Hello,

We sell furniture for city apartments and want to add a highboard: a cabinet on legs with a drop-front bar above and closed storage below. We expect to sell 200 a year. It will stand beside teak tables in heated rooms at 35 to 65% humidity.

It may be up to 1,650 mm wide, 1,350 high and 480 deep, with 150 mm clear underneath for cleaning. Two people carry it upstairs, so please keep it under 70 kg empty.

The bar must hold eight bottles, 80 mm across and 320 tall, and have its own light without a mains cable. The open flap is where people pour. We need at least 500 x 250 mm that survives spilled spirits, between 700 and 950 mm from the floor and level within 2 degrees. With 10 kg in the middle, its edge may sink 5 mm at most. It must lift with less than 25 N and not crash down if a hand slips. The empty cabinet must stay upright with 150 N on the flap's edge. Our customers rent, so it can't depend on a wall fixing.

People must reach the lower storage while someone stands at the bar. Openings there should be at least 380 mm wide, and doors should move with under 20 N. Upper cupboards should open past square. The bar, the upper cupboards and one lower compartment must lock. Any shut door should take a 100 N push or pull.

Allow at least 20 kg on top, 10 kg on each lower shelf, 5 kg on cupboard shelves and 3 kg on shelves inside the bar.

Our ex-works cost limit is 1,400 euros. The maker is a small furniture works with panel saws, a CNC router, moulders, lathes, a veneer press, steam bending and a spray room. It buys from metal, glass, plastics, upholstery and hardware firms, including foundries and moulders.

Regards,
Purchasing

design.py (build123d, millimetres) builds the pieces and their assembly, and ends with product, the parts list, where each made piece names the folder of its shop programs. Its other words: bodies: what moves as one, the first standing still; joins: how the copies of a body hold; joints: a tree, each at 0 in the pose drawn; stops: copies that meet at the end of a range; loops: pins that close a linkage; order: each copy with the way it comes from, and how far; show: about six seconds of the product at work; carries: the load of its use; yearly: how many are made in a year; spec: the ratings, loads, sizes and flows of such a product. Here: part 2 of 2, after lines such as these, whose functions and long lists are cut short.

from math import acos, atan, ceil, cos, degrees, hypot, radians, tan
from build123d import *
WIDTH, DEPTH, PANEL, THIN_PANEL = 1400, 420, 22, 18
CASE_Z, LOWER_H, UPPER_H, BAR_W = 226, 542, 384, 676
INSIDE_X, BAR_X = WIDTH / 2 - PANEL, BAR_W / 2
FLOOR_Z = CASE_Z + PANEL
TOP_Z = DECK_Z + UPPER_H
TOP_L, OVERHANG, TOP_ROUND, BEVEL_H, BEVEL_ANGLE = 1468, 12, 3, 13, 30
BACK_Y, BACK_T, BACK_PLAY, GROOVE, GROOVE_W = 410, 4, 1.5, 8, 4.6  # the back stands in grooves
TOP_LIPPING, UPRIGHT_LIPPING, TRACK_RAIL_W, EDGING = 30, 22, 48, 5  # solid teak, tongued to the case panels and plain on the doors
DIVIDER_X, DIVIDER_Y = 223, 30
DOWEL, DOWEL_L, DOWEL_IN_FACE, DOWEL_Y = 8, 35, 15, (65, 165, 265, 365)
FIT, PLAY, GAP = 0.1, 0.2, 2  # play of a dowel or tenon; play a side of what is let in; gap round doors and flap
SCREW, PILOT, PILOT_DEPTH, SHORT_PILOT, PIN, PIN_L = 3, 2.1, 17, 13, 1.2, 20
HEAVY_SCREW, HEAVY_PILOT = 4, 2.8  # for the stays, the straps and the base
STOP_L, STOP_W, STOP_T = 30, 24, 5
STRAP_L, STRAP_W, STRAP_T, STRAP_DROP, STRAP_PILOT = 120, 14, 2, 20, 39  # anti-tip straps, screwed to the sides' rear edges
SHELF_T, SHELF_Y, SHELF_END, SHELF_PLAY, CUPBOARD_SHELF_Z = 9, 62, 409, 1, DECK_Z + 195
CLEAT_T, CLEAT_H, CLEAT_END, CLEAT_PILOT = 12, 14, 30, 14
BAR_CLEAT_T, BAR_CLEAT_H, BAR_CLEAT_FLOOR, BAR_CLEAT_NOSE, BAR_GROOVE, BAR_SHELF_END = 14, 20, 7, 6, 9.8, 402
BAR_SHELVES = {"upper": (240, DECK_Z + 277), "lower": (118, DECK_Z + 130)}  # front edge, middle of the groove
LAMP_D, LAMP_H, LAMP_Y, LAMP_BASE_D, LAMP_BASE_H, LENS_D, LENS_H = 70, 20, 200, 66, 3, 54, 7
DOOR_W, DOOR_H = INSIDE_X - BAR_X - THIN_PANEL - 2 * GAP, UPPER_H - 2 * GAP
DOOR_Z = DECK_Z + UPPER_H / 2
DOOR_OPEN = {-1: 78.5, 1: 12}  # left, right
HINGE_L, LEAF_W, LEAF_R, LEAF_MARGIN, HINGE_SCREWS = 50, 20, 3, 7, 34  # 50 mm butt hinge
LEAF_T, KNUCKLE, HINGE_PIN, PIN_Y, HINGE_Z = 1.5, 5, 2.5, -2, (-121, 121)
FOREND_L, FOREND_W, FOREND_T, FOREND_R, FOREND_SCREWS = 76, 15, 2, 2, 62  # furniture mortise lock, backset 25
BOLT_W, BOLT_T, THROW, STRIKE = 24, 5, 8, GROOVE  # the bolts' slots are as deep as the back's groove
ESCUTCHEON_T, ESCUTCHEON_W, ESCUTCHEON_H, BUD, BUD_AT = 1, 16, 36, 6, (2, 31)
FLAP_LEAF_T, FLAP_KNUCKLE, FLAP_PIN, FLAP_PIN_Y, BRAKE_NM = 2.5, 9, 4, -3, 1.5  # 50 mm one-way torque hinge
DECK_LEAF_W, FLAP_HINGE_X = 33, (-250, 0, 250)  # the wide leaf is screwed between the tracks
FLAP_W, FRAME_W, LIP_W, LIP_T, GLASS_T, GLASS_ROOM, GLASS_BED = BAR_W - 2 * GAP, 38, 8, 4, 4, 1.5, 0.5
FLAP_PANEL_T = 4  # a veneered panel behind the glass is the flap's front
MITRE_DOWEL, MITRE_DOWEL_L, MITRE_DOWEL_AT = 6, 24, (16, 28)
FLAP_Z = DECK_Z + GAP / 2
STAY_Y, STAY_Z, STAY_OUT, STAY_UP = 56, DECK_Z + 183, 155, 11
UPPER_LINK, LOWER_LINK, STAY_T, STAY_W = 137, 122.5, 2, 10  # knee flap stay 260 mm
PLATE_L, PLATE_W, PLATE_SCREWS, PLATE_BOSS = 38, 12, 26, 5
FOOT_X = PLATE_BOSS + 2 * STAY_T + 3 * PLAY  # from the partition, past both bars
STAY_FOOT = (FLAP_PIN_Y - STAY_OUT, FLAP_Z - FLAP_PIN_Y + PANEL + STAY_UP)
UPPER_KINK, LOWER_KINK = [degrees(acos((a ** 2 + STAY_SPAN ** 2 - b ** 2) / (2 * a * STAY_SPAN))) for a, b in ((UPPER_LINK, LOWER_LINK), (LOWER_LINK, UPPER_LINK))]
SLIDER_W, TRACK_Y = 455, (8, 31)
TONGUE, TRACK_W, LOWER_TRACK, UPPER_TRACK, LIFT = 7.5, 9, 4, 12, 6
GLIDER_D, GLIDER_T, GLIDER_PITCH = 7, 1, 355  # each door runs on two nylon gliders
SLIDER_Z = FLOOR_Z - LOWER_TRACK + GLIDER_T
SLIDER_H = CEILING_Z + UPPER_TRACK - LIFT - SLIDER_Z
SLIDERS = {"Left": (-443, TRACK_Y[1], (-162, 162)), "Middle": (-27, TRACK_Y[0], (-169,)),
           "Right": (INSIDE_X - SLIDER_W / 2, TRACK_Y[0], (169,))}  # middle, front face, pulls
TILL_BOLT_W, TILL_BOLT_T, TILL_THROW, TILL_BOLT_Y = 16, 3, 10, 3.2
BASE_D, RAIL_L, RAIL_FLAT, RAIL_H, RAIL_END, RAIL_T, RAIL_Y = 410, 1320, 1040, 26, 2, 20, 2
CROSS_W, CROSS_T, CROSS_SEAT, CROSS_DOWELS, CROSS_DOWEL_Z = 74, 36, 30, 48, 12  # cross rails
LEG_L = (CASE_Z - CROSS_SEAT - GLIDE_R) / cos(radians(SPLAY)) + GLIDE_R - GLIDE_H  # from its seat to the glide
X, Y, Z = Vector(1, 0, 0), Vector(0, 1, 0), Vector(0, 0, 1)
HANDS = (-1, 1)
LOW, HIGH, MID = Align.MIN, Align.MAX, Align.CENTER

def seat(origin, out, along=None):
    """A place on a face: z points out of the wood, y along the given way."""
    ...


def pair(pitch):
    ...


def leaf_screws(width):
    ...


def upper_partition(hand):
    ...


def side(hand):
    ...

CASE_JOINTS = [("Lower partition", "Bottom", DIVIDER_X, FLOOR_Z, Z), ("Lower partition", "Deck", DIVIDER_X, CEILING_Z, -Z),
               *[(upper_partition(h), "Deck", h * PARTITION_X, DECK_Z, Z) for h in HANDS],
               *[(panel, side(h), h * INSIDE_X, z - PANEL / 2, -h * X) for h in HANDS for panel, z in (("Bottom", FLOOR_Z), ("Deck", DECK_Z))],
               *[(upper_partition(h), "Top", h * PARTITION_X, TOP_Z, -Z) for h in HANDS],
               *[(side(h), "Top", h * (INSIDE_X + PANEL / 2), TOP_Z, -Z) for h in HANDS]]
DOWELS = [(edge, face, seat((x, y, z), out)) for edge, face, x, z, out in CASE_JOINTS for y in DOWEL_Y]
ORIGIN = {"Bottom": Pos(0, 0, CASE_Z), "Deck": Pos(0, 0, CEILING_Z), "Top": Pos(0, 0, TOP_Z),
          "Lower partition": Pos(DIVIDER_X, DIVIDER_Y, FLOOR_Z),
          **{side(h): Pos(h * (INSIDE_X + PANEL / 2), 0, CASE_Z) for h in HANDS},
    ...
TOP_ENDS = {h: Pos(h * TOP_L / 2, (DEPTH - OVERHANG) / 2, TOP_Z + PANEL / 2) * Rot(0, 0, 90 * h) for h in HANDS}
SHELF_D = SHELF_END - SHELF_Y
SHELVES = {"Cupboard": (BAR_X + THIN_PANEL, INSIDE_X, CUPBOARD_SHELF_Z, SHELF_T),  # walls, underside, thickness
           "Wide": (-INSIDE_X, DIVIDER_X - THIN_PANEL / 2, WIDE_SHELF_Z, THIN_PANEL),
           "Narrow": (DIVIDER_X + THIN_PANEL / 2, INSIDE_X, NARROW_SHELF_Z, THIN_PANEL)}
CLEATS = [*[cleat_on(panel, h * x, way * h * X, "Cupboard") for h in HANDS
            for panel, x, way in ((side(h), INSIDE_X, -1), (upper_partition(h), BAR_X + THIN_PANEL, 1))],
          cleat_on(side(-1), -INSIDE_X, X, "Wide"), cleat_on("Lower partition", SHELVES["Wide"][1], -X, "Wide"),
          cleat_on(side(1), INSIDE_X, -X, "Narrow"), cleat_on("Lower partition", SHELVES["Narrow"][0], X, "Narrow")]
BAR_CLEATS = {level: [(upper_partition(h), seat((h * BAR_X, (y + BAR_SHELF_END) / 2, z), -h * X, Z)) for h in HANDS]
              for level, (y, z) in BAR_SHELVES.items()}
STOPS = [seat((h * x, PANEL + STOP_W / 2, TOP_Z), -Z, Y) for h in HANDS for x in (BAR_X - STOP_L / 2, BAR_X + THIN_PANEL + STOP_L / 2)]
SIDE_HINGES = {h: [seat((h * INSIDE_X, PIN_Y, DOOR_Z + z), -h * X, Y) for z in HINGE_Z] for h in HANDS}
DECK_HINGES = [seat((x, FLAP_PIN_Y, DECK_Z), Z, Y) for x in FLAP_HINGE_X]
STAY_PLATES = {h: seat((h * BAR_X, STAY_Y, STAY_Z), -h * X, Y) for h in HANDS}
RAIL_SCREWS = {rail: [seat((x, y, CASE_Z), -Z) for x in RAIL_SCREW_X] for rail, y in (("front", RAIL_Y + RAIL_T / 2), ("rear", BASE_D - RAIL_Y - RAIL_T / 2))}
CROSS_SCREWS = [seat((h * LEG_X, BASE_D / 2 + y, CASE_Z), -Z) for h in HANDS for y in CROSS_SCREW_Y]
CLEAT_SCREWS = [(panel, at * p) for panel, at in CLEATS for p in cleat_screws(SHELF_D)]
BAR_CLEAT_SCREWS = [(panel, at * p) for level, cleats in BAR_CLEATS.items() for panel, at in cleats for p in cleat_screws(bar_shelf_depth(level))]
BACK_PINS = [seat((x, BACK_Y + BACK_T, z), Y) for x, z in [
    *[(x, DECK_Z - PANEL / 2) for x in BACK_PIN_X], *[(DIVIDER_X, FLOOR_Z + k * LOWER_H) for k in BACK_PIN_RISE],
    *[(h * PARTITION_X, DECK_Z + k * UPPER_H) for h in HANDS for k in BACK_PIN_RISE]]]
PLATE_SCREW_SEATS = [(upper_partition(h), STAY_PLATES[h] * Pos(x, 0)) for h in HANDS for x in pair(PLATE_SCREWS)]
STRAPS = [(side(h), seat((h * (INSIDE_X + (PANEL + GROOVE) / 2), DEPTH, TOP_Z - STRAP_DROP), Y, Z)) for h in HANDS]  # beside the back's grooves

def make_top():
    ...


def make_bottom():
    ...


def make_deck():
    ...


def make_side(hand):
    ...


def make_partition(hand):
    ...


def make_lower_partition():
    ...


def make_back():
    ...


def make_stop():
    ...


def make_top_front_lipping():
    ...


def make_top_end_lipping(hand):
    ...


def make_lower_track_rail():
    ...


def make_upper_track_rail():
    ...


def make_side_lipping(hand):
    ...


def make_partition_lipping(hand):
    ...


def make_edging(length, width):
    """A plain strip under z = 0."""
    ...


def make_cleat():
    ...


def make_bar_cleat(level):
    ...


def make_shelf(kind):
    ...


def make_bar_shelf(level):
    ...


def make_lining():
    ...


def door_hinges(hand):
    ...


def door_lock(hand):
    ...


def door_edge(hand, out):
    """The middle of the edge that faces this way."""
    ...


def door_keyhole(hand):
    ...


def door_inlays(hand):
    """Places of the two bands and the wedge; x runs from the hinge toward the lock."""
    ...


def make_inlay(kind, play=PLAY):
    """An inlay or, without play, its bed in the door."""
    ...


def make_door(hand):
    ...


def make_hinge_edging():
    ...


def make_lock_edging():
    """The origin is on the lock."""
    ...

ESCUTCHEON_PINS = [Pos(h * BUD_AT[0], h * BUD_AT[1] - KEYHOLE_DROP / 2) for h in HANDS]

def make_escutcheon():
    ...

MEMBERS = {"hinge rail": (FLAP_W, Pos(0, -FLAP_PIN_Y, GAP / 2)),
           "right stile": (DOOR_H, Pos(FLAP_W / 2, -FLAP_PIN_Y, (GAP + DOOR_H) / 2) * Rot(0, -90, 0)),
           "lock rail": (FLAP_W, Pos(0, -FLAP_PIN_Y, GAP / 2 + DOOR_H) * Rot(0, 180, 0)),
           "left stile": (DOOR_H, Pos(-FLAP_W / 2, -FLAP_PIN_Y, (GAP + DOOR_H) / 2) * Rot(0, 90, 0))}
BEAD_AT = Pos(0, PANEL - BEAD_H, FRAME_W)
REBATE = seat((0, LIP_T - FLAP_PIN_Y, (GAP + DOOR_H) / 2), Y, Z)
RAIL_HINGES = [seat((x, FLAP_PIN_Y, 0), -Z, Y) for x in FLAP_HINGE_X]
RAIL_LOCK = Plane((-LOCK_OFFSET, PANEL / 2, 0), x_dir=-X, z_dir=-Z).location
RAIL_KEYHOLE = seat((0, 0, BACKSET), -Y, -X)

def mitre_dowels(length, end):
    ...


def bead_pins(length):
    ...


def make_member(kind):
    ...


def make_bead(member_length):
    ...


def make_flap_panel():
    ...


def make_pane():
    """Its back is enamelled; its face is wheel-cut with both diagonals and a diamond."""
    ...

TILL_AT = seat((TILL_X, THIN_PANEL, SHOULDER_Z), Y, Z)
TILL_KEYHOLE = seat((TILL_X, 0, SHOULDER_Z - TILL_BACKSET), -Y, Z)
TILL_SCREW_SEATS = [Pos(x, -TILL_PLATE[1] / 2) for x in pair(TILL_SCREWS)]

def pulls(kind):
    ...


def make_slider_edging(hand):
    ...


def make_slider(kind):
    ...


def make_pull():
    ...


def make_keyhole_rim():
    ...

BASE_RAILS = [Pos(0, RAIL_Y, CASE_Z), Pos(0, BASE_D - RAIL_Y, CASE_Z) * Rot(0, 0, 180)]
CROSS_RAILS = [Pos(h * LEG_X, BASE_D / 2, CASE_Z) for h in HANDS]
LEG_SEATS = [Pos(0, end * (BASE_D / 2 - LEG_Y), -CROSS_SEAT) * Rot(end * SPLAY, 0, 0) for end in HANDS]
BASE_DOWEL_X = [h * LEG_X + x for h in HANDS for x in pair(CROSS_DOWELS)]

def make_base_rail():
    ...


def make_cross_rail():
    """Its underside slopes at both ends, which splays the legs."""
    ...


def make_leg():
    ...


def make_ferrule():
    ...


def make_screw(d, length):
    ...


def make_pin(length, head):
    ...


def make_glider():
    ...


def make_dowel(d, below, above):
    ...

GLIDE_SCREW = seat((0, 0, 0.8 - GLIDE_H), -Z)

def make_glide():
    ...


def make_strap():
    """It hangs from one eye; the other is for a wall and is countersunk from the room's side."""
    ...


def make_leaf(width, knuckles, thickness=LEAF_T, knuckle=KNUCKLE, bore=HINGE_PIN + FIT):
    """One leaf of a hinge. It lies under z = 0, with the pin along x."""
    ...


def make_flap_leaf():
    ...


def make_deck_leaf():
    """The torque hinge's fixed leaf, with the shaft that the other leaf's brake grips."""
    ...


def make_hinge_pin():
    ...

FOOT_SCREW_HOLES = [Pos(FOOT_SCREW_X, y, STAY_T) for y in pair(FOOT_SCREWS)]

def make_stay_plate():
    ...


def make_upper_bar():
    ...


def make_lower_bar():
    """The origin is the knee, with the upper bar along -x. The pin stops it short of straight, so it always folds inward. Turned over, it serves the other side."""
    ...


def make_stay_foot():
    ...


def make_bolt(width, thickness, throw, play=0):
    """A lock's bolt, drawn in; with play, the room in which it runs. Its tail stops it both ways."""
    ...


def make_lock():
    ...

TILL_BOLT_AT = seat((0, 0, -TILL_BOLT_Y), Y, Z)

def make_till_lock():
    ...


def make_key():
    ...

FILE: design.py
def make_lamp():
    with BuildPart() as lamp:
        Cylinder(LAMP_BASE_D / 2, LAMP_BASE_H, align=(MID, MID, HIGH))
        with Locations((0, 0, -LAMP_BASE_H)):
            Cylinder(LAMP_D / 2, LAMP_H - LAMP_BASE_H, align=(MID, MID, HIGH))
        fillet(lamp.edges().sort_by(Axis.Z)[0], 2)
        with Locations((0, 0, -LAMP_H)):
            add(make_lens(), mode=Mode.SUBTRACT)
    return lamp.part

def make_lens():
    radius = (LENS_D ** 2 / 4 + LENS_H ** 2) / (2 * LENS_H)
    with BuildPart() as lens:
        with Locations((0, 0, radius - LENS_H)):
            Sphere(radius)
        split(bisect_by=Plane.XY, keep=Keep.BOTTOM)
        Cylinder(LENS_D / 2, 2, align=(MID, MID, LOW))
        with Locations((0, 0, 2)):
            Cylinder(LENS_D / 2 + 2, 2, align=(MID, MID, LOW))
    return lens.part



DOOR = {h: Pos(h * (INSIDE_X - GAP / 2), PIN_Y, DOOR_Z) * Rot(0, 0, h * DOOR_OPEN[h]) for h in HANDS}
FLAP = Pos(0, FLAP_PIN_Y, FLAP_Z) * Rot(90, 0, 0)
MEMBER = {kind: FLAP * at for kind, (_, at) in MEMBERS.items()}
SLIDER = {kind: Pos(x, y, SLIDER_Z) for kind, (x, y, _) in SLIDERS.items()}
STAY = {h: Plane((h * BAR_X, STAY_Y, STAY_Z), x_dir=(0, STAY_FOOT[0] - STAY_Y, STAY_FOOT[1] - STAY_Z), z_dir=-h * X).location for h in HANDS}
UPPER_BAR = {h: STAY[h] * Rot(0, 0, -h * UPPER_KINK) * Pos(0, 0, PLATE_BOSS + PLAY) for h in HANDS}
LOWER_BAR = {h: UPPER_BAR[h] * Pos(UPPER_LINK, 0, 1.5 * STAY_T + PLAY) * Rot(90 - 90 * h, 0, 0) for h in HANDS}
FEET = [Pos(h * (BAR_X - FOOT_X), STAY_FOOT[0], STAY_FOOT[1] - STAY_UP) * Rot(0, 0, 90 + 90 * h) for h in HANDS]
LEGS = [rail * at for rail in CROSS_RAILS for at in LEG_SEATS]
LOCKS = [DOOR[-1] * door_lock(-1), DOOR[1] * door_lock(1), MEMBER["lock rail"] * RAIL_LOCK]
KEYHOLES = [DOOR[-1] * door_keyhole(-1), DOOR[1] * door_keyhole(1), MEMBER["lock rail"] * RAIL_KEYHOLE]
TILL = SLIDER["Right"] * TILL_AT
DOOR_LEAVES = [DOOR[h] * at for h in HANDS for at in door_hinges(h)]
# The upper hinge's pin goes in from below, clear of the top; a knurl under its head keeps it in
HINGE_PINS = [seat(DOOR[h].position + Z * z + out * (HINGE_L - FIT) / 2, out) for h in HANDS for z, out in zip(HINGE_Z, (Z, -Z))]
FLAP_LEAVES = [MEMBER["hinge rail"] * at for at in RAIL_HINGES]

# Each screw and pin: what it is driven into, and the place of its head
FASTENERS = {
    "Cleat screw": [(panel, at * Pos(0, 0, CLEAT_T)) for panel, at in CLEAT_SCREWS],
    "Bar cleat screw": [(panel, at * Pos(0, 0, BAR_CLEAT_FLOOR)) for panel, at in BAR_CLEAT_SCREWS],
    "Glide screw": [("Leg", at * Pos(0, 0, -LEG_L) * GLIDE_SCREW) for at in LEGS],
    "Stop screw": [("Top", at * Pos(0, 0, STOP_T)) for at in STOPS],
    "Rail screw": [("Bottom", at * Pos(0, 0, RAIL_H)) for at in RAIL_SCREWS["front"] + RAIL_SCREWS["rear"]],
    "Cross rail screw": [("Bottom", at * Pos(0, 0, CROSS_T)) for at in CROSS_SCREWS],
    "Hinge screw": [*[(side(h), at * p) for h in HANDS for at in SIDE_HINGES[h] for p in leaf_screws(LEAF_W)],
                    *[("Deck", at * p) for at in DECK_HINGES for p in leaf_screws(DECK_LEAF_W)],
                    *[(body, at * p) for body, at in zip(["left door"] * 2 + ["right door"] * 2 + ["flap"] * 3, DOOR_LEAVES + FLAP_LEAVES) for p in leaf_screws(LEAF_W)]],
    "Lock screw": [(body, at * Pos(x, 0)) for body, at in zip(("left door", "right door", "flap"), LOCKS) for x in pair(FOREND_SCREWS)],
    "Escutcheon pin": [(body, at * p * Pos(0, 0, ESCUTCHEON_T)) for body, at in zip(("left door", "right door", "flap"), KEYHOLES) for p in ESCUTCHEON_PINS],
    "Till lock screw": [("right slider", TILL * p) for p in TILL_SCREW_SEATS],
    "Stay plate screw": [(panel, at * Pos(0, 0, STAY_T)) for panel, at in PLATE_SCREW_SEATS],
    "Stay foot screw": [("flap", at * p) for at in FEET for p in FOOT_SCREW_HOLES],
    "Strap screw": [(panel, at * Pos(0, 0, STRAP_T)) for panel, at in STRAPS],
    "Bead pin": [("flap", MEMBER[kind] * BEAD_AT * p) for kind, (length, _) in MEMBERS.items() for p in bead_pins(length - 2 * FRAME_W)],
    "Back pin": [("Back", at) for at in BACK_PINS],
    "Glider": [(f"{kind.lower()} slider", at * seat((x, TONGUE / 2, 0), -Z)) for kind, at in SLIDER.items() for x in pair(GLIDER_PITCH)],
}


def copies(piece, places):
    return [place * piece for place in places]


def fastened(name, piece):
    return copies(piece, [place for _, place in FASTENERS[name]])


def shelf_at(kind, hand=1):
    left, right, z, _ = SHELVES[kind]
    return Pos(hand * (left + right) / 2, SHELF_Y, z)


def bar_shelf_at(level):
    return Pos(0, BAR_SHELVES[level][0], BAR_SHELVES[level][1] - BAR_GROOVE / 2)


if __name__ == "__main__":
    screw = make_screw(SCREW, 16)
    assembly = Compound(children=[
        ORIGIN["Bottom"] * make_bottom(),  # Bottom-1
        ORIGIN["Deck"] * make_deck(),  # Deck-1
        ORIGIN["Top"] * make_top(),  # Top-1
        ORIGIN["Left side"] * make_side(-1),  # Left side-1
        ORIGIN["Right side"] * make_side(1),  # Right side-1
        ORIGIN["Left partition"] * make_partition(-1),  # Left partition-1
        ORIGIN["Right partition"] * make_partition(1),  # Right partition-1
        ORIGIN["Lower partition"] * make_lower_partition(),  # Lower partition-1
        ORIGIN["Lower track rail"] * make_lower_track_rail(),  # Lower track rail-1

        ORIGIN["Upper track rail"] * make_upper_track_rail(),  # Upper track rail-1
        ORIGIN["Top front lipping"] * make_top_front_lipping(),  # Top front lipping-1
        TOP_ENDS[-1] * make_top_end_lipping(-1),  # Top left lipping-1
        TOP_ENDS[1] * make_top_end_lipping(1),  # Top right lipping-1
        ORIGIN["Left side lipping"] * make_side_lipping(-1),  # Left side lipping-1
        ORIGIN["Right side lipping"] * make_side_lipping(1),  # Right side lipping-1
        ORIGIN["Left partition lipping"] * make_partition_lipping(-1),  # Left partition lipping-1
        ORIGIN["Right partition lipping"] * make_partition_lipping(1),  # Right partition lipping-1
        seat((DIVIDER_X, DIVIDER_Y, FLOOR_Z + LOWER_H / 2), -Y, X) * make_edging(LOWER_H, THIN_PANEL),  # Lower partition lipping-1
        Pos(0, BACK_Y, FLOOR_Z - GROOVE) * make_back(),  # Back-1

        *copies(make_dowel(DOWEL, DOWEL_IN_FACE, DOWEL_L - DOWEL_IN_FACE), [at for _, _, at in DOWELS]),  # Dowel
        *copies(make_stop(), STOPS),  # Stop
        *copies(make_strap(), [at for _, at in STRAPS]),  # Strap
        *copies(make_cleat(), [at for _, at in CLEATS]),  # Cleat
        *copies(make_bar_cleat("upper"), [at for _, at in BAR_CLEATS["upper"]]),  # Short bar cleat
        *copies(make_bar_cleat("lower"), [at for _, at in BAR_CLEATS["lower"]]),  # Long bar cleat
        *copies(make_shelf("Cupboard"), [shelf_at("Cupboard", h) for h in HANDS]),  # Cupboard shelf
        shelf_at("Wide") * make_shelf("Wide"),  # Wide shelf-1
        shelf_at("Narrow") * make_shelf("Narrow"),  # Narrow shelf-1
        bar_shelf_at("upper") * make_bar_shelf("upper"),  # Upper bar shelf-1
        bar_shelf_at("lower") * make_bar_shelf("lower"),  # Lower bar shelf-1
        seat((0, BACK_Y, DOOR_Z), -Y, Z) * make_lining(),  # Lining-1
        Pos(0, LAMP_Y, TOP_Z) * make_lamp(),  # Lamp-1
        Pos(0, LAMP_Y, TOP_Z - LAMP_H) * make_lens(),  # Lamp lens-1
        DOOR[-1] * make_door(-1),  # Left door-1
        DOOR[1] * make_door(1),  # Right door-1
        *copies(make_edging(DOOR_W - 2 * EDGING, PANEL), [DOOR[h] * door_edge(h, out) for h in HANDS for out in (Z, -Z)]),  # Door cross edging
        *copies(make_hinge_edging(), [DOOR[h] * door_edge(h, h * X) for h in HANDS]),  # Door hinge edging
        *copies(make_lock_edging(), LOCKS[:2]),  # Door lock edging
        *copies(make_inlay("band"), [DOOR[h] * at for h in HANDS for at in door_inlays(h)[0]]),  # Inlay band
        *copies(make_inlay("wedge"), [DOOR[h] * door_inlays(h)[1] for h in HANDS]),  # Inlay wedge
        *copies(make_leaf(LEAF_W, 3), SIDE_HINGES[-1] + SIDE_HINGES[1]),  # Hinge case leaf
        *copies(make_leaf(LEAF_W, 2), DOOR_LEAVES),  # Hinge door leaf
        *copies(make_hinge_pin(), HINGE_PINS),  # Hinge pin
        *copies(make_lock(), LOCKS),  # Lock
        *copies(make_bolt(BOLT_W, BOLT_T, THROW), LOCKS),  # Lock bolt
        *copies(make_escutcheon(), KEYHOLES),  # Escutcheon
        MEMBER["hinge rail"] * make_member("hinge rail"),  # Flap hinge rail-1
        MEMBER["right stile"] * make_member("right stile"),  # Flap right stile-1
        MEMBER["lock rail"] * make_member("lock rail"),  # Flap lock rail-1
        MEMBER["left stile"] * make_member("left stile"),  # Flap left stile-1
        *copies(make_dowel(MITRE_DOWEL, MITRE_DOWEL_L / 2, MITRE_DOWEL_L / 2),
                [MEMBER[kind] * at for kind, (length, _) in MEMBERS.items() for at in mitre_dowels(length, 1)]),  # Mitre dowel
        FLAP * REBATE * make_flap_panel(),  # Flap panel-1
        FLAP * REBATE * Pos(0, 0, FLAP_PANEL_T) * make_pane(),  # Pane-1
        *copies(make_bead(FLAP_W), [MEMBER[kind] * BEAD_AT for kind in ("hinge rail", "lock rail")]),  # Long bead
        *copies(make_bead(DOOR_H), [MEMBER[kind] * BEAD_AT for kind in ("right stile", "left stile")]),  # Short bead
        *copies(make_deck_leaf(), DECK_HINGES),  # Flap hinge deck leaf
        *copies(make_flap_leaf(), FLAP_LEAVES),  # Flap hinge leaf
        *copies(make_stay_plate(), STAY_PLATES.values()),  # Stay plate
        *copies(make_upper_bar(), UPPER_BAR.values()),  # Upper stay bar
        *copies(make_lower_bar(), LOWER_BAR.values()),  # Lower stay bar
        *copies(make_stay_foot(), FEET),  # Stay foot
        SLIDER["Left"] * make_slider("Left"),  # Left sliding door-1
        SLIDER["Middle"] * make_slider("Middle"),  # Middle sliding door-1
        SLIDER["Right"] * make_slider("Right"),  # Right sliding door-1
        *copies(make_slider_edging(-1), [at * Pos((EDGING - SLIDER_W) / 2, 0) for at in SLIDER.values()]),  # Slider left edging
        *copies(make_slider_edging(1), [at * Pos((SLIDER_W - EDGING) / 2, 0) for at in SLIDER.values()]),  # Slider right edging
        *copies(make_pull(), [SLIDER[kind] * at for kind in SLIDERS for at in pulls(kind)]),  # Pull
        TILL * make_till_lock(),  # Till lock-1
        TILL * TILL_BOLT_AT * make_bolt(TILL_BOLT_W, TILL_BOLT_T, TILL_THROW),  # Till lock bolt-1
        SLIDER["Right"] * TILL_KEYHOLE * make_keyhole_rim(),  # Keyhole rim-1
        shelf_at("Wide") * Pos(0, SHELF_D / 4, THIN_PANEL + 2.5) * make_key(),  # Key-1
        *copies(make_base_rail(), BASE_RAILS),  # Base rail
        *copies(make_cross_rail(), CROSS_RAILS),  # Cross rail
        *copies(make_dowel(DOWEL, DOWEL_IN_FACE, DOWEL_L - DOWEL_IN_FACE),
                [rail * seat((x, RAIL_T, -CROSS_DOWEL_Z), Y) for rail in BASE_RAILS for x in BASE_DOWEL_X]),  # Base dowel
        *copies(make_leg(), LEGS),  # Leg
        *copies(make_ferrule(), [at * Pos(0, 0, -LEG_L) for at in LEGS]),  # Ferrule
        *copies(make_glide(), [at * Pos(0, 0, -LEG_L) for at in LEGS]),  # Glide
        *fastened("Cleat screw", make_screw(SCREW, 25)),  # Cleat screw
        *fastened("Bar cleat screw", make_screw(SCREW, 20)),  # Bar cleat screw
        *fastened("Glide screw", make_screw(SCREW, 20)),  # Glide screw
        *fastened("Stop screw", screw),  # Stop screw
        *fastened("Rail screw", make_screw(HEAVY_SCREW, 40)),  # Rail screw
        *fastened("Cross rail screw", make_screw(HEAVY_SCREW, 50)),  # Cross rail screw
        *fastened("Hinge screw", screw),  # Hinge screw
        *fastened("Lock screw", screw),  # Lock screw
        *fastened("Till lock screw", make_screw(SCREW, 12)),  # Till lock screw
        *fastened("Stay plate screw", make_screw(HEAVY_SCREW, 16)),  # Stay plate screw
        *fastened("Stay foot screw", make_screw(HEAVY_SCREW, 20)),  # Stay foot screw
        *fastened("Strap screw", make_screw(HEAVY_SCREW, 40)),  # Strap screw
        *fastened("Escutcheon pin", make_pin(7, 2.6)),  # Escutcheon pin
        *fastened("Bead pin", make_pin(PIN_L, 1.8)),  # Bead pin
        *fastened("Back pin", make_pin(PIN_L, 3)),  # Back pin
        *fastened("Glider", make_glider()),  # Glider
    ])


def named(piece, *numbers):
    return [f"{piece}-{n}" for n in numbers]


def every(piece, count):
    return named(piece, *range(1, count + 1))


def way(place):
    return [round(v, 4) for v in place.z_axis.direction]


def put(names, source, travel, **more):
    return {"put": [names] if isinstance(names, str) else names, "from": list(source), "travel": travel, **more}


def group(name, *steps):
    return {"group": name, "steps": list(steps)}


def driven(fastener, into):
    return [f"{fastener}-{k}" for k, (target, _) in enumerate(FASTENERS[fastener], 1) if target == into]


def drive(fastener, into, travel=25, **more):
    """Steps that drive these screws or pins, each along its own axis."""
    ways = {}
    for k, (target, at) in enumerate(FASTENERS[fastener], 1):
        if target == into:
            ways.setdefault(tuple(way(at)), []).append(f"{fastener}-{k}")
    return [put(names, source, travel, **more) for source, names in ways.items()]


def dowels(edge=None, face=None):
    return [f"Dowel-{k}" for k, (e, f, _) in enumerate(DOWELS, 1) if edge in (None, e) and face in (None, f)]


def cleated(panel):
    """An upright with its lipping and cleats."""
    steps = [put(f"{piece}-{k}", way(at), 20) for piece, seats in (("Cleat", CLEATS), ("Short bar cleat", BAR_CLEATS["upper"]), ("Long bar cleat", BAR_CLEATS["lower"]))
             for k, (name, at) in enumerate(seats, 1) if name == panel]
    return group(panel, {"put": [f"{panel}-1"]}, put(f"{panel} lipping-1", -Y, 15), *steps, *drive("Cleat screw", panel, 30), *drive("Bar cleat screw", panel, 30))


def locked(body, k):
    return [put([f"Lock-{k}", f"Lock bolt-{k}"], way(LOCKS[k - 1]), 40), *drive("Lock screw", body),
            put(f"Escutcheon-{k}", way(KEYHOLES[k - 1]), 10), *drive("Escutcheon pin", body)]


def door_edgings(k):
    return [*named("Door cross edging", 2 * k - 1, 2 * k), f"Door hinge edging-{k}", f"Door lock edging-{k}"]


def slider_edgings(k):
    return [f"Slider left edging-{k}", f"Slider right edging-{k}"]


def hung_door(hand):
    body, k = ("left door", 1) if hand < 0 else ("right door", 2)
    both = (2 * k - 1, 2 * k)
    edgings = [put(name, way(DOOR[hand] * door_edge(hand, out)), 10) for name, out in zip(door_edgings(k), (Z, -Z, hand * X, -hand * X))]
    return [group(body, {"put": [f"{body.capitalize()}-1"]}, *edgings, put(named("Inlay band", *both) + [f"Inlay wedge-{k}"], way(KEYHOLES[k - 1]), 10), *locked(body, k),
                  put(named("Hinge door leaf", *both), way(DOOR_LEAVES[2 * k - 1]), 10), *drive("Hinge screw", body)),
            put(named("Hinge case leaf", *both), -Y, 30), {"put": driven("Hinge screw", side(hand)), "path": [[-hand * 20, 0, 0], [0, -30, 0]]},
            {"put": [f"@{body}"], "path": [[-hand * 6, 0, 0], [0, -40, 0]]},
            *[{"put": [pin], "path": [[0, 0, up * (HINGE_L + 1)], [0, -30, 0]]} for pin, up in zip(named("Hinge pin", *both), (1, -1))]]


def fitted_stay(hand):
    return [{"put": [f"{piece}-{1 if hand < 0 else 2}" for piece in STAY_PARTS], "path": [[-hand * 10, 0, 3], [0, -80, 0]]}, *drive("Stay plate screw", upper_partition(hand))]


def fitted_slider(kind, k, *fittings):
    """The door is built, then lifted into its upper track, swung in at the foot and dropped."""
    body, head = f"{kind.lower()} slider", SLIDER[kind] * Pos(0, TONGUE / 2, SLIDER_H)
    tilt = degrees(atan((SLIDERS[kind][1] + THIN_PANEL + 1) / SLIDER_H))
    return [group(body, {"put": [f"{kind} sliding door-1"]}, *[put(name, h * X, 10) for name, h in zip(slider_edgings(k), HANDS)], *fittings, *drive("Glider", body)),
            {"put": [f"@{body}"], "path": [[0, 0, -UPPER_TRACK], [0, -60, 0]], "turn": {"at": list(head.position), "axis": list(-X), "angle": tilt}}]


def hinge(name, on_body, at, axis, **more):
    return {"name": name, "type": "hinge", "on": on_body, "moves": name, "at": list(at.position), "axis": list(axis), **more}


def slide(name, on_body, axis, low, high, **more):
    return {"name": name, "type": "slide", "on": on_body, "moves": name, "at": [0, 0, 0], "axis": list(axis), "range": [low, high], **more}


FULL_SWING = 180 + 2 * degrees(atan(-PIN_Y / (PANEL + GAP / 2)))  # the door's face meets the corner of the side
SLIDER_X = {kind: x for kind, (x, _, _) in SLIDERS.items()}
SLIDER_END = INSIDE_X - SLIDER_W / 2
LEFT_RANGE = (-SLIDER_END - SLIDER_X["Left"], DIVIDER_X - (THIN_PANEL + SLIDER_W) / 2 - SLIDER_X["Left"])
MIDDLE_RANGE = (-SLIDER_END - SLIDER_X["Middle"], SLIDER_END - SLIDER_W - SLIDER_X["Middle"])
RIGHT_RANGE = (SLIDER_W - 2 * SLIDER_END, 0)
FRAME = [f"Flap {kind}-1" for kind in MEMBERS]
BOLTS = ("left bolt", "right bolt", "flap bolt")
STAY_PARTS = ("Stay plate", "Upper stay bar", "Lower stay bar", "Stay foot")
LIPPINGS = {"Lower track rail": "Bottom", "Upper track rail": "Deck", **{f"Top {edge} lipping": "Top" for edge in ("front", "left", "right")},
            **{f"{panel} lipping": panel for panel in (*map(side, HANDS), *map(upper_partition, HANDS), "Lower partition")}}
BUTT_HINGE = "brass loose-pin butt hinge 50 x 40, knurled pin"
FLAP_HINGE = f"one-way torque hinge 50 x 53, friction brake of {BRAKE_NM} N m opening, free closing"
KNEE_STAY = "knee flap stay 260 mm, nickel-plated steel"
MORTISE_LOCK, TILL_LOCK = "furniture mortise lock, backset 25", "furniture till lock, backset 16"
PUCK = "self-adhesive LED puck lamp 70 mm, 4.5 V 0.5 W, with its cells and push switch"
MADE = {("plywood", "teak"): ["Top", "Bottom", "Deck", "Left side", "Right side", "Left partition", "Right partition", "Lower partition",
                              "Left door", "Right door", "Left sliding door", "Middle sliding door", "Right sliding door", "Flap panel"],
        ("plywood", "mahogany"): ["Back", "Cupboard shelf", "Wide shelf", "Narrow shelf", "Upper bar shelf", "Lower bar shelf"],
        ("teak", "teak"): ["Inlay band", "Inlay wedge", "Long bead", "Short bead", "Base rail", "Cross rail", "Leg", "Stop", *LIPPINGS,
                           "Door cross edging", "Door hinge edging", "Door lock edging", "Slider left edging", "Slider right edging"],
        ("mahogany", "mahogany"): ["Flap hinge rail", "Flap lock rail", "Flap left stile", "Flap right stile", "Cleat", "Short bar cleat", "Long bar cleat"],
        ("rosewood", "rosewood"): ["Pull"],
        ("PS", "#b39b4a plastic"): ["Lining"],
        ("brass C260", "brass"): ["Escutcheon", "Keyhole rim", "Ferrule"]}

product = {
    "name": "Teak highboard with drop-front bar",
    "yearly": 200,
    "pieces": {
        **{name: {"folder": name.lower().replace(" ", "_"), "material": material, "finish": finish} for (material, finish), names in MADE.items() for name in names},
        **{name: {"bought": KNEE_STAY, "material": "steel", "finish": "nickel"} for name in STAY_PARTS},
        **{name: {"bought": FLAP_HINGE, "material": "steel", "finish": "brass"} for name in ("Flap hinge deck leaf", "Flap hinge leaf")},
        **{name: {"bought": "beech dowel 8 x 35", "material": "beech", "finish": "beech"} for name in ("Dowel", "Base dowel")},
        "Mitre dowel": {"bought": "beech dowel 6 x 24", "material": "beech", "finish": "beech"},
        "Pane": {"bought": "toughened glass 593 x 301 x 4, wheel-cut, enamelled beige on the back", "material": "glass", "finish": "#c4a68a paint"},
        "Lamp": {"bought": PUCK, "finish": "stainless steel", "grams": 70},
        "Lamp lens": {"bought": PUCK, "finish": "clear", "grams": 8},
        **{name: {"bought": unit, "material": "brass", "finish": "brass"} for name, unit in (
            ("Hinge case leaf", BUTT_HINGE), ("Hinge door leaf", BUTT_HINGE), ("Hinge pin", BUTT_HINGE),
            ("Lock", MORTISE_LOCK), ("Till lock", TILL_LOCK), ("Key", "furniture key"),
            ("Escutcheon pin", "brass nail 1.2 x 7"), ("Bead pin", "brass nail 1.2 x 20"))},
        "Lock bolt": {"bought": MORTISE_LOCK, "material": "steel", "finish": "nickel"},
        "Till lock bolt": {"bought": TILL_LOCK, "material": "steel", "finish": "nickel"},
        "Back pin": {"bought": "steel nail 1.2 x 20", "material": "steel", "finish": "zinc steel"},
        "Glider": {"bought": "nylon-headed glider nail 1.2 x 12, head 7", "material": "PA6", "finish": "brown plastic"},
        "Glide": {"bought": "screw-on nylon glide 28 mm", "material": "PA6", "finish": "white plastic"},
        **{name: {"bought": "WOOD 3x16"} for name in ("Stop screw", "Hinge screw", "Lock screw")},
        "Till lock screw": {"bought": "WOOD 3x12"}, "Glide screw": {"bought": "WOOD 3x20"}, "Bar cleat screw": {"bought": "WOOD 3x20"}, "Cleat screw": {"bought": "WOOD 3x25"},
        "Strap": {"bought": "nylon anti-tip strap 120 x 14 x 2, with wall screw and plug", "material": "PA6", "finish": "brown plastic"},
        "Stay plate screw": {"bought": "WOOD 4x16"}, "Stay foot screw": {"bought": "WOOD 4x20"}, "Strap screw": {"bought": "WOOD 4x40"}, "Rail screw": {"bought": "WOOD 4x40"}, "Cross rail screw": {"bought": "WOOD 4x50"},
    },

    "bodies": {
        "case": ["Bottom-1"],
        **{body: [f"{body.capitalize()}-1", *door_edgings(k), f"Lock-{k}", f"Escutcheon-{k}", f"Inlay wedge-{k}", *named("Inlay band", 2 * k - 1, 2 * k), *named("Hinge door leaf", 2 * k - 1, 2 * k),
                  *[n for f in FASTENERS for n in driven(f, body)]] for k, body in enumerate(("left door", "right door"), 1)},
        "flap": [*FRAME, *every("Mitre dowel", 8), "Flap panel-1", "Pane-1", *every("Long bead", 2), *every("Short bead", 2), *every("Flap hinge leaf", 3), "Lock-3", "Escutcheon-3",
                 *every("Stay foot", 2), *[n for f in FASTENERS for n in driven(f, "flap")]],
        **{bolt: [f"Lock bolt-{k}"] for k, bolt in enumerate(BOLTS, 1)},
        "left upper bar": ["Upper stay bar-1"], "left lower bar": ["Lower stay bar-1"],
        "right upper bar": ["Upper stay bar-2"], "right lower bar": ["Lower stay bar-2"],
        "left slider": ["Left sliding door-1", *slider_edgings(1), "Pull-1", "Pull-2", *driven("Glider", "left slider")],
        "middle slider": ["Middle sliding door-1", *slider_edgings(2), "Pull-3", *driven("Glider", "middle slider")],
        "right slider": ["Right sliding door-1", *slider_edgings(3), "Pull-4", *driven("Glider", "right slider"), "Till lock-1", "Keyhole rim-1", *every("Till lock screw", 2)],
        "till bolt": ["Till lock bolt-1"],
    },

    "joins": [
        *[[f"Dowel-{k}", f"{panel}-1", "glue"] for k, (*panels, _) in enumerate(DOWELS, 1) for panel in panels],
        *[[f"{edge}-1", f"{face}-1", "glue"] for edge, face, *_ in CASE_JOINTS],
        *[[f"{strip}-1", f"{panel}-1", "glue"] for strip, panel in LIPPINGS.items()],
        *[[strip, door, "glue"] for k, door in enumerate(("Left door-1", "Right door-1"), 1) for strip in door_edgings(k)],
        *[[strip, f"{kind} sliding door-1", "glue"] for k, kind in enumerate(SLIDERS, 1) for strip in slider_edgings(k)],
        *[["Back-1", f"{panel}-1", "glue"] for panel in ("Bottom", "Top", "Left side", "Right side")],
        ["Lining-1", "Back-1", "glue"],
        ["Lamp-1", "Top-1", "glue"],  # its base sticks by an adhesive pad, and the lamp twists off it for new cells
        *[[stop, "Top-1", "glue"] for stop in every("Stop", 4)],
        *[[shelf, f"Cleat-{2 * k + n}", "rests"] for k, shelf in enumerate([*every("Cupboard shelf", 2), "Wide shelf-1", "Narrow shelf-1"]) for n in (1, 2)],
        *[[shelf, cleat, "glue"] for shelf, kind in (("Upper bar shelf-1", "Short"), ("Lower bar shelf-1", "Long")) for cleat in every(f"{kind} bar cleat", 2)],
        ["Key-1", "Wide shelf-1", "rests"],
        *[[inlay, door, "glue"] for k, door in enumerate(("Left door-1", "Right door-1"), 1) for inlay in (*named("Inlay band", 2 * k - 1, 2 * k), f"Inlay wedge-{k}")],
        *[[FRAME[k], FRAME[(k + 1) % 4], "glue"] for k in range(4)],
        *[["Flap panel-1", member, "glue"] for member in FRAME],
        ["Pane-1", "Flap panel-1", "glue"],  # it is bedded in glazing silicone, which isn't drawn
        *[[f"Mitre dowel-{k + 1}", FRAME[(k // 2 + n) % 4], "glue"] for k in range(8) for n in (0, 1)],
        *[[f"Pull-{k}", f"{kind} sliding door-1", "glue"] for k, kind in enumerate(("Left", "Left", "Middle", "Right"), 1)],
        ["Keyhole rim-1", "Right sliding door-1", "glue"],
        *[[f"Base dowel-{k + 1}", rail, "glue"] for k in range(8) for rail in (f"Base rail-{k // 4 + 1}", f"Cross rail-{(k // 2 + k // 4) % 2 + 1}")],
        *[[rail, cross, "glue"] for rail in every("Base rail", 2) for cross in every("Cross rail", 2)],
        *[[f"Leg-{k}", other, "glue"] for k in range(1, 5) for other in (f"Cross rail-{(k + 1) // 2}", f"Ferrule-{k}")],
    ],
    "joints": [
        hinge("flap", "case", FLAP, -X, range=[0, 90], holds_by=["Flap hinge leaf-2", "Flap hinge deck leaf-2"]),
        *[hinge(body, "case", DOOR[h], h * Z, range=[-DOOR_OPEN[h], FULL_SWING - DOOR_OPEN[h]]) for h, body in zip(HANDS, ("left door", "right door"))],
        *[joint for h, hand in zip(HANDS, ("left", "right")) for joint in (
            hinge(f"{hand} upper bar", "case", UPPER_BAR[h], X), hinge(f"{hand} lower bar", f"{hand} upper bar", LOWER_BAR[h], X))],
        *[slide(bolt, body, way(at), 0, THROW, holds_by=[f"Lock bolt-{k}", f"Lock-{k}"])
          for k, (bolt, body, at) in enumerate(zip(BOLTS, ("left door", "right door", "flap"), LOCKS), 1)],
        slide("left slider", "case", X, *LEFT_RANGE, lifts_off=True),
        slide("middle slider", "case", X, *MIDDLE_RANGE, lifts_off=True),
        slide("right slider", "case", X, *RIGHT_RANGE, lifts_off=True, after={"middle slider": MIDDLE_RANGE[0]}),
        slide("till bolt", "right slider", Z, 0, TILL_THROW, holds_by=["Till lock bolt-1", "Till lock-1"]),
    ],
    "loops": [{"between": [f"{hand} lower bar", "flap"], "at": [h * (BAR_X - FOOT_X), *STAY_FOOT], "axis": list(X)} for h, hand in zip(HANDS, ("left", "right"))],
    "stops": [{"joint": joint, "at": at, "between": [a, b]} for joint, at, a, b in [
        ("flap", 0, "Lower stay bar-1", "Upper stay bar-1"), ("flap", 0, "Lower stay bar-2", "Upper stay bar-2"),
        ("flap", 90, "Flap lock rail-1", "Stop-1"), ("flap", 90, "Flap lock rail-1", "Stop-3"),
        ("left door", -DOOR_OPEN[-1], "Door cross edging-1", "Stop-2"), ("right door", -DOOR_OPEN[1], "Door cross edging-3", "Stop-4"),
        ("left door", FULL_SWING - DOOR_OPEN[-1], "Left door-1", "Left side lipping-1"), ("right door", FULL_SWING - DOOR_OPEN[1], "Right door-1", "Right side lipping-1"),
        ("left slider", LEFT_RANGE[0], "Slider left edging-1", "Left side-1"), ("left slider", LEFT_RANGE[1], "Slider right edging-1", "Lower partition-1"),
        ("middle slider", MIDDLE_RANGE[0], "Slider left edging-2", "Left side lipping-1"), ("middle slider", MIDDLE_RANGE[1], "Slider right edging-2", "Slider left edging-3"),
        ("right slider", RIGHT_RANGE[0], "Slider left edging-3", "Slider right edging-2"), ("right slider", 0, "Slider right edging-3", "Right side lipping-1"),
        *[(bolt, at, f"Lock bolt-{k}", f"Lock-{k}") for k, bolt in enumerate(BOLTS, 1) for at in (0, THROW)],
        *[("till bolt", at, "Till lock bolt-1", "Till lock-1") for at in (0, TILL_THROW)]]],
    "order": [
        {"put": ["Bottom-1"]}, put("Lower track rail-1", -Y, 15),
        put(dowels("Lower partition", "Bottom"), Z, 20), cleated("Lower partition"), put("@Lower partition", Z, 25),
        put(dowels("Lower partition", "Deck"), Z, 25), group("deck", {"put": ["Deck-1"]}, put("Upper track rail-1", -Y, 15)), put("@deck", Z, 20),
        *[step for panel in map(upper_partition, HANDS) for step in (put(dowels(panel, "Deck"), Z, 20), cleated(panel), put(f"@{panel}", Z, 25))],
        *[step for h in HANDS for step in (put(dowels(face=side(h)), h * X, 25), cleated(side(h)), put(f"@{side(h)}", h * X, 30))],
        put("Back-1", Z, 980), put("Lining-1", Z, 400), put(dowels(face="Top"), Z, 25),
        group("top", {"put": ["Top-1"]}, put("Top front lipping-1", -Y, 45), put("Top left lipping-1", -X, 45), put("Top right lipping-1", X, 45),
              put(every("Stop", 4), -Z, 10), *drive("Stop screw", "Top"), put(["Lamp-1", "Lamp lens-1"], -Z, 10)),
        put("@top", Z, 40), *drive("Back pin", "Back"),
        put(every("Strap", 2), Y, 20), *[step for h in HANDS for step in drive("Strap screw", side(h), 45)],
        group("base", {"put": every("Cross rail", 2)},
              put(named("Base dowel", 1, 2, 3, 4), -Y, 25), put(named("Base dowel", 5, 6, 7, 8), Y, 25), put("Base rail-1", -Y, 20), put("Base rail-2", Y, 20),
              *[put(named(piece, k + 1, k + 3), [-v for v in way(LEGS[k])], 70) for piece in ("Leg", "Ferrule", "Glide") for k in (0, 1)],
              *drive("Glide screw", "Leg")),
        put("@base", -Z, 20), *drive("Rail screw", "Bottom", 55), *drive("Cross rail screw", "Bottom", 55),
        put([*every("Cupboard shelf", 2), "Upper bar shelf-1", "Lower bar shelf-1", "Wide shelf-1", "Narrow shelf-1"], -Y, 430), put("Key-1", -Y, 200),
        *fitted_slider("Left", 1, put(every("Pull", 2), -Y, 15)), *fitted_slider("Middle", 2, put("Pull-3", -Y, 15)),
        *fitted_slider("Right", 3, put(["Pull-4", "Keyhole rim-1"], -Y, 15), put(["Till lock-1", "Till lock bolt-1"], Y, 15), *drive("Till lock screw", "right slider")),
        *hung_door(-1), *hung_door(1),
        group("flap",
              {"put": [FRAME[0]]}, put(named("Mitre dowel", 1, 2), (X - Y).normalized(), 20), put(FRAME[1], (X - Y).normalized(), 20),
              group("flap corner", {"put": [FRAME[2]]}, put(named("Mitre dowel", 5, 6), (Y - X).normalized(), 20), put(FRAME[3], (Y - X).normalized(), 20)),
              put(named("Mitre dowel", 3, 4, 7, 8), (-X - Y).normalized(), 20), put("@flap corner", (-X - Y).normalized(), 30),
              put("Flap panel-1", Z, 25), put("Pane-1", Z, 20), put(every("Long bead", 2), Z, 15), put(every("Short bead", 2), Z, 15), *drive("Bead pin", "flap"), *locked("flap", 3),
              *[put([f"Flap hinge deck leaf-{k}", f"Flap hinge leaf-{k}"], Y, 10) for k in (1, 2, 3)], *drive("Hinge screw", "flap", 18)),
        {"put": ["@flap"], "path": [[0, 0, 6], [0, -50, 0]]}, {"put": driven("Hinge screw", "Deck"), "path": [[0, 0, 50], [0, -80, 0]]},
        *fitted_stay(-1), *fitted_stay(1), *drive("Stay foot screw", "flap"),
    ],
    "show": [
        {"move": {"flap": 90, "left door": -DOOR_OPEN[-1], "right door": -DOOR_OPEN[1], "left slider": LEFT_RANGE[0], "middle slider": MIDDLE_RANGE[1]}, "seconds": 1.5},
        {"move": {**{bolt: THROW for bolt in BOLTS}, "till bolt": TILL_THROW}, "seconds": 0.3},
        {"move": {bolt: 0 for bolt in (*BOLTS, "till bolt")}, "seconds": 0.3},
        {"move": {"flap": 0, "left door": 20, "right door": 85}, "seconds": 1.5},
        {"light": True, "seconds": 0.6},
        {"move": {"middle slider": MIDDLE_RANGE[0]}, "seconds": 1},
        {"move": {"right slider": RIGHT_RANGE[0]}, "seconds": 1},
    ],
    "carries": [{"on": [piece], "newtons": newtons} for piece, newtons in (
        ("Pane-1", 100), ("Top-1", 200), ("Deck-1", 150), ("Wide shelf-1", 150), ("Narrow shelf-1", 100),
        ("Lower bar shelf-1", 40), ("Upper bar shelf-1", 30), ("Cupboard shelf-1", 50), ("Cupboard shelf-2", 50))],
    "spec": {"size": [TOP_L, None, TOP_Z + PANEL],
             "loads": [{"on": "Flap lock rail-1", "newtons": 150, "way": [0, 0, -1]}]},
}
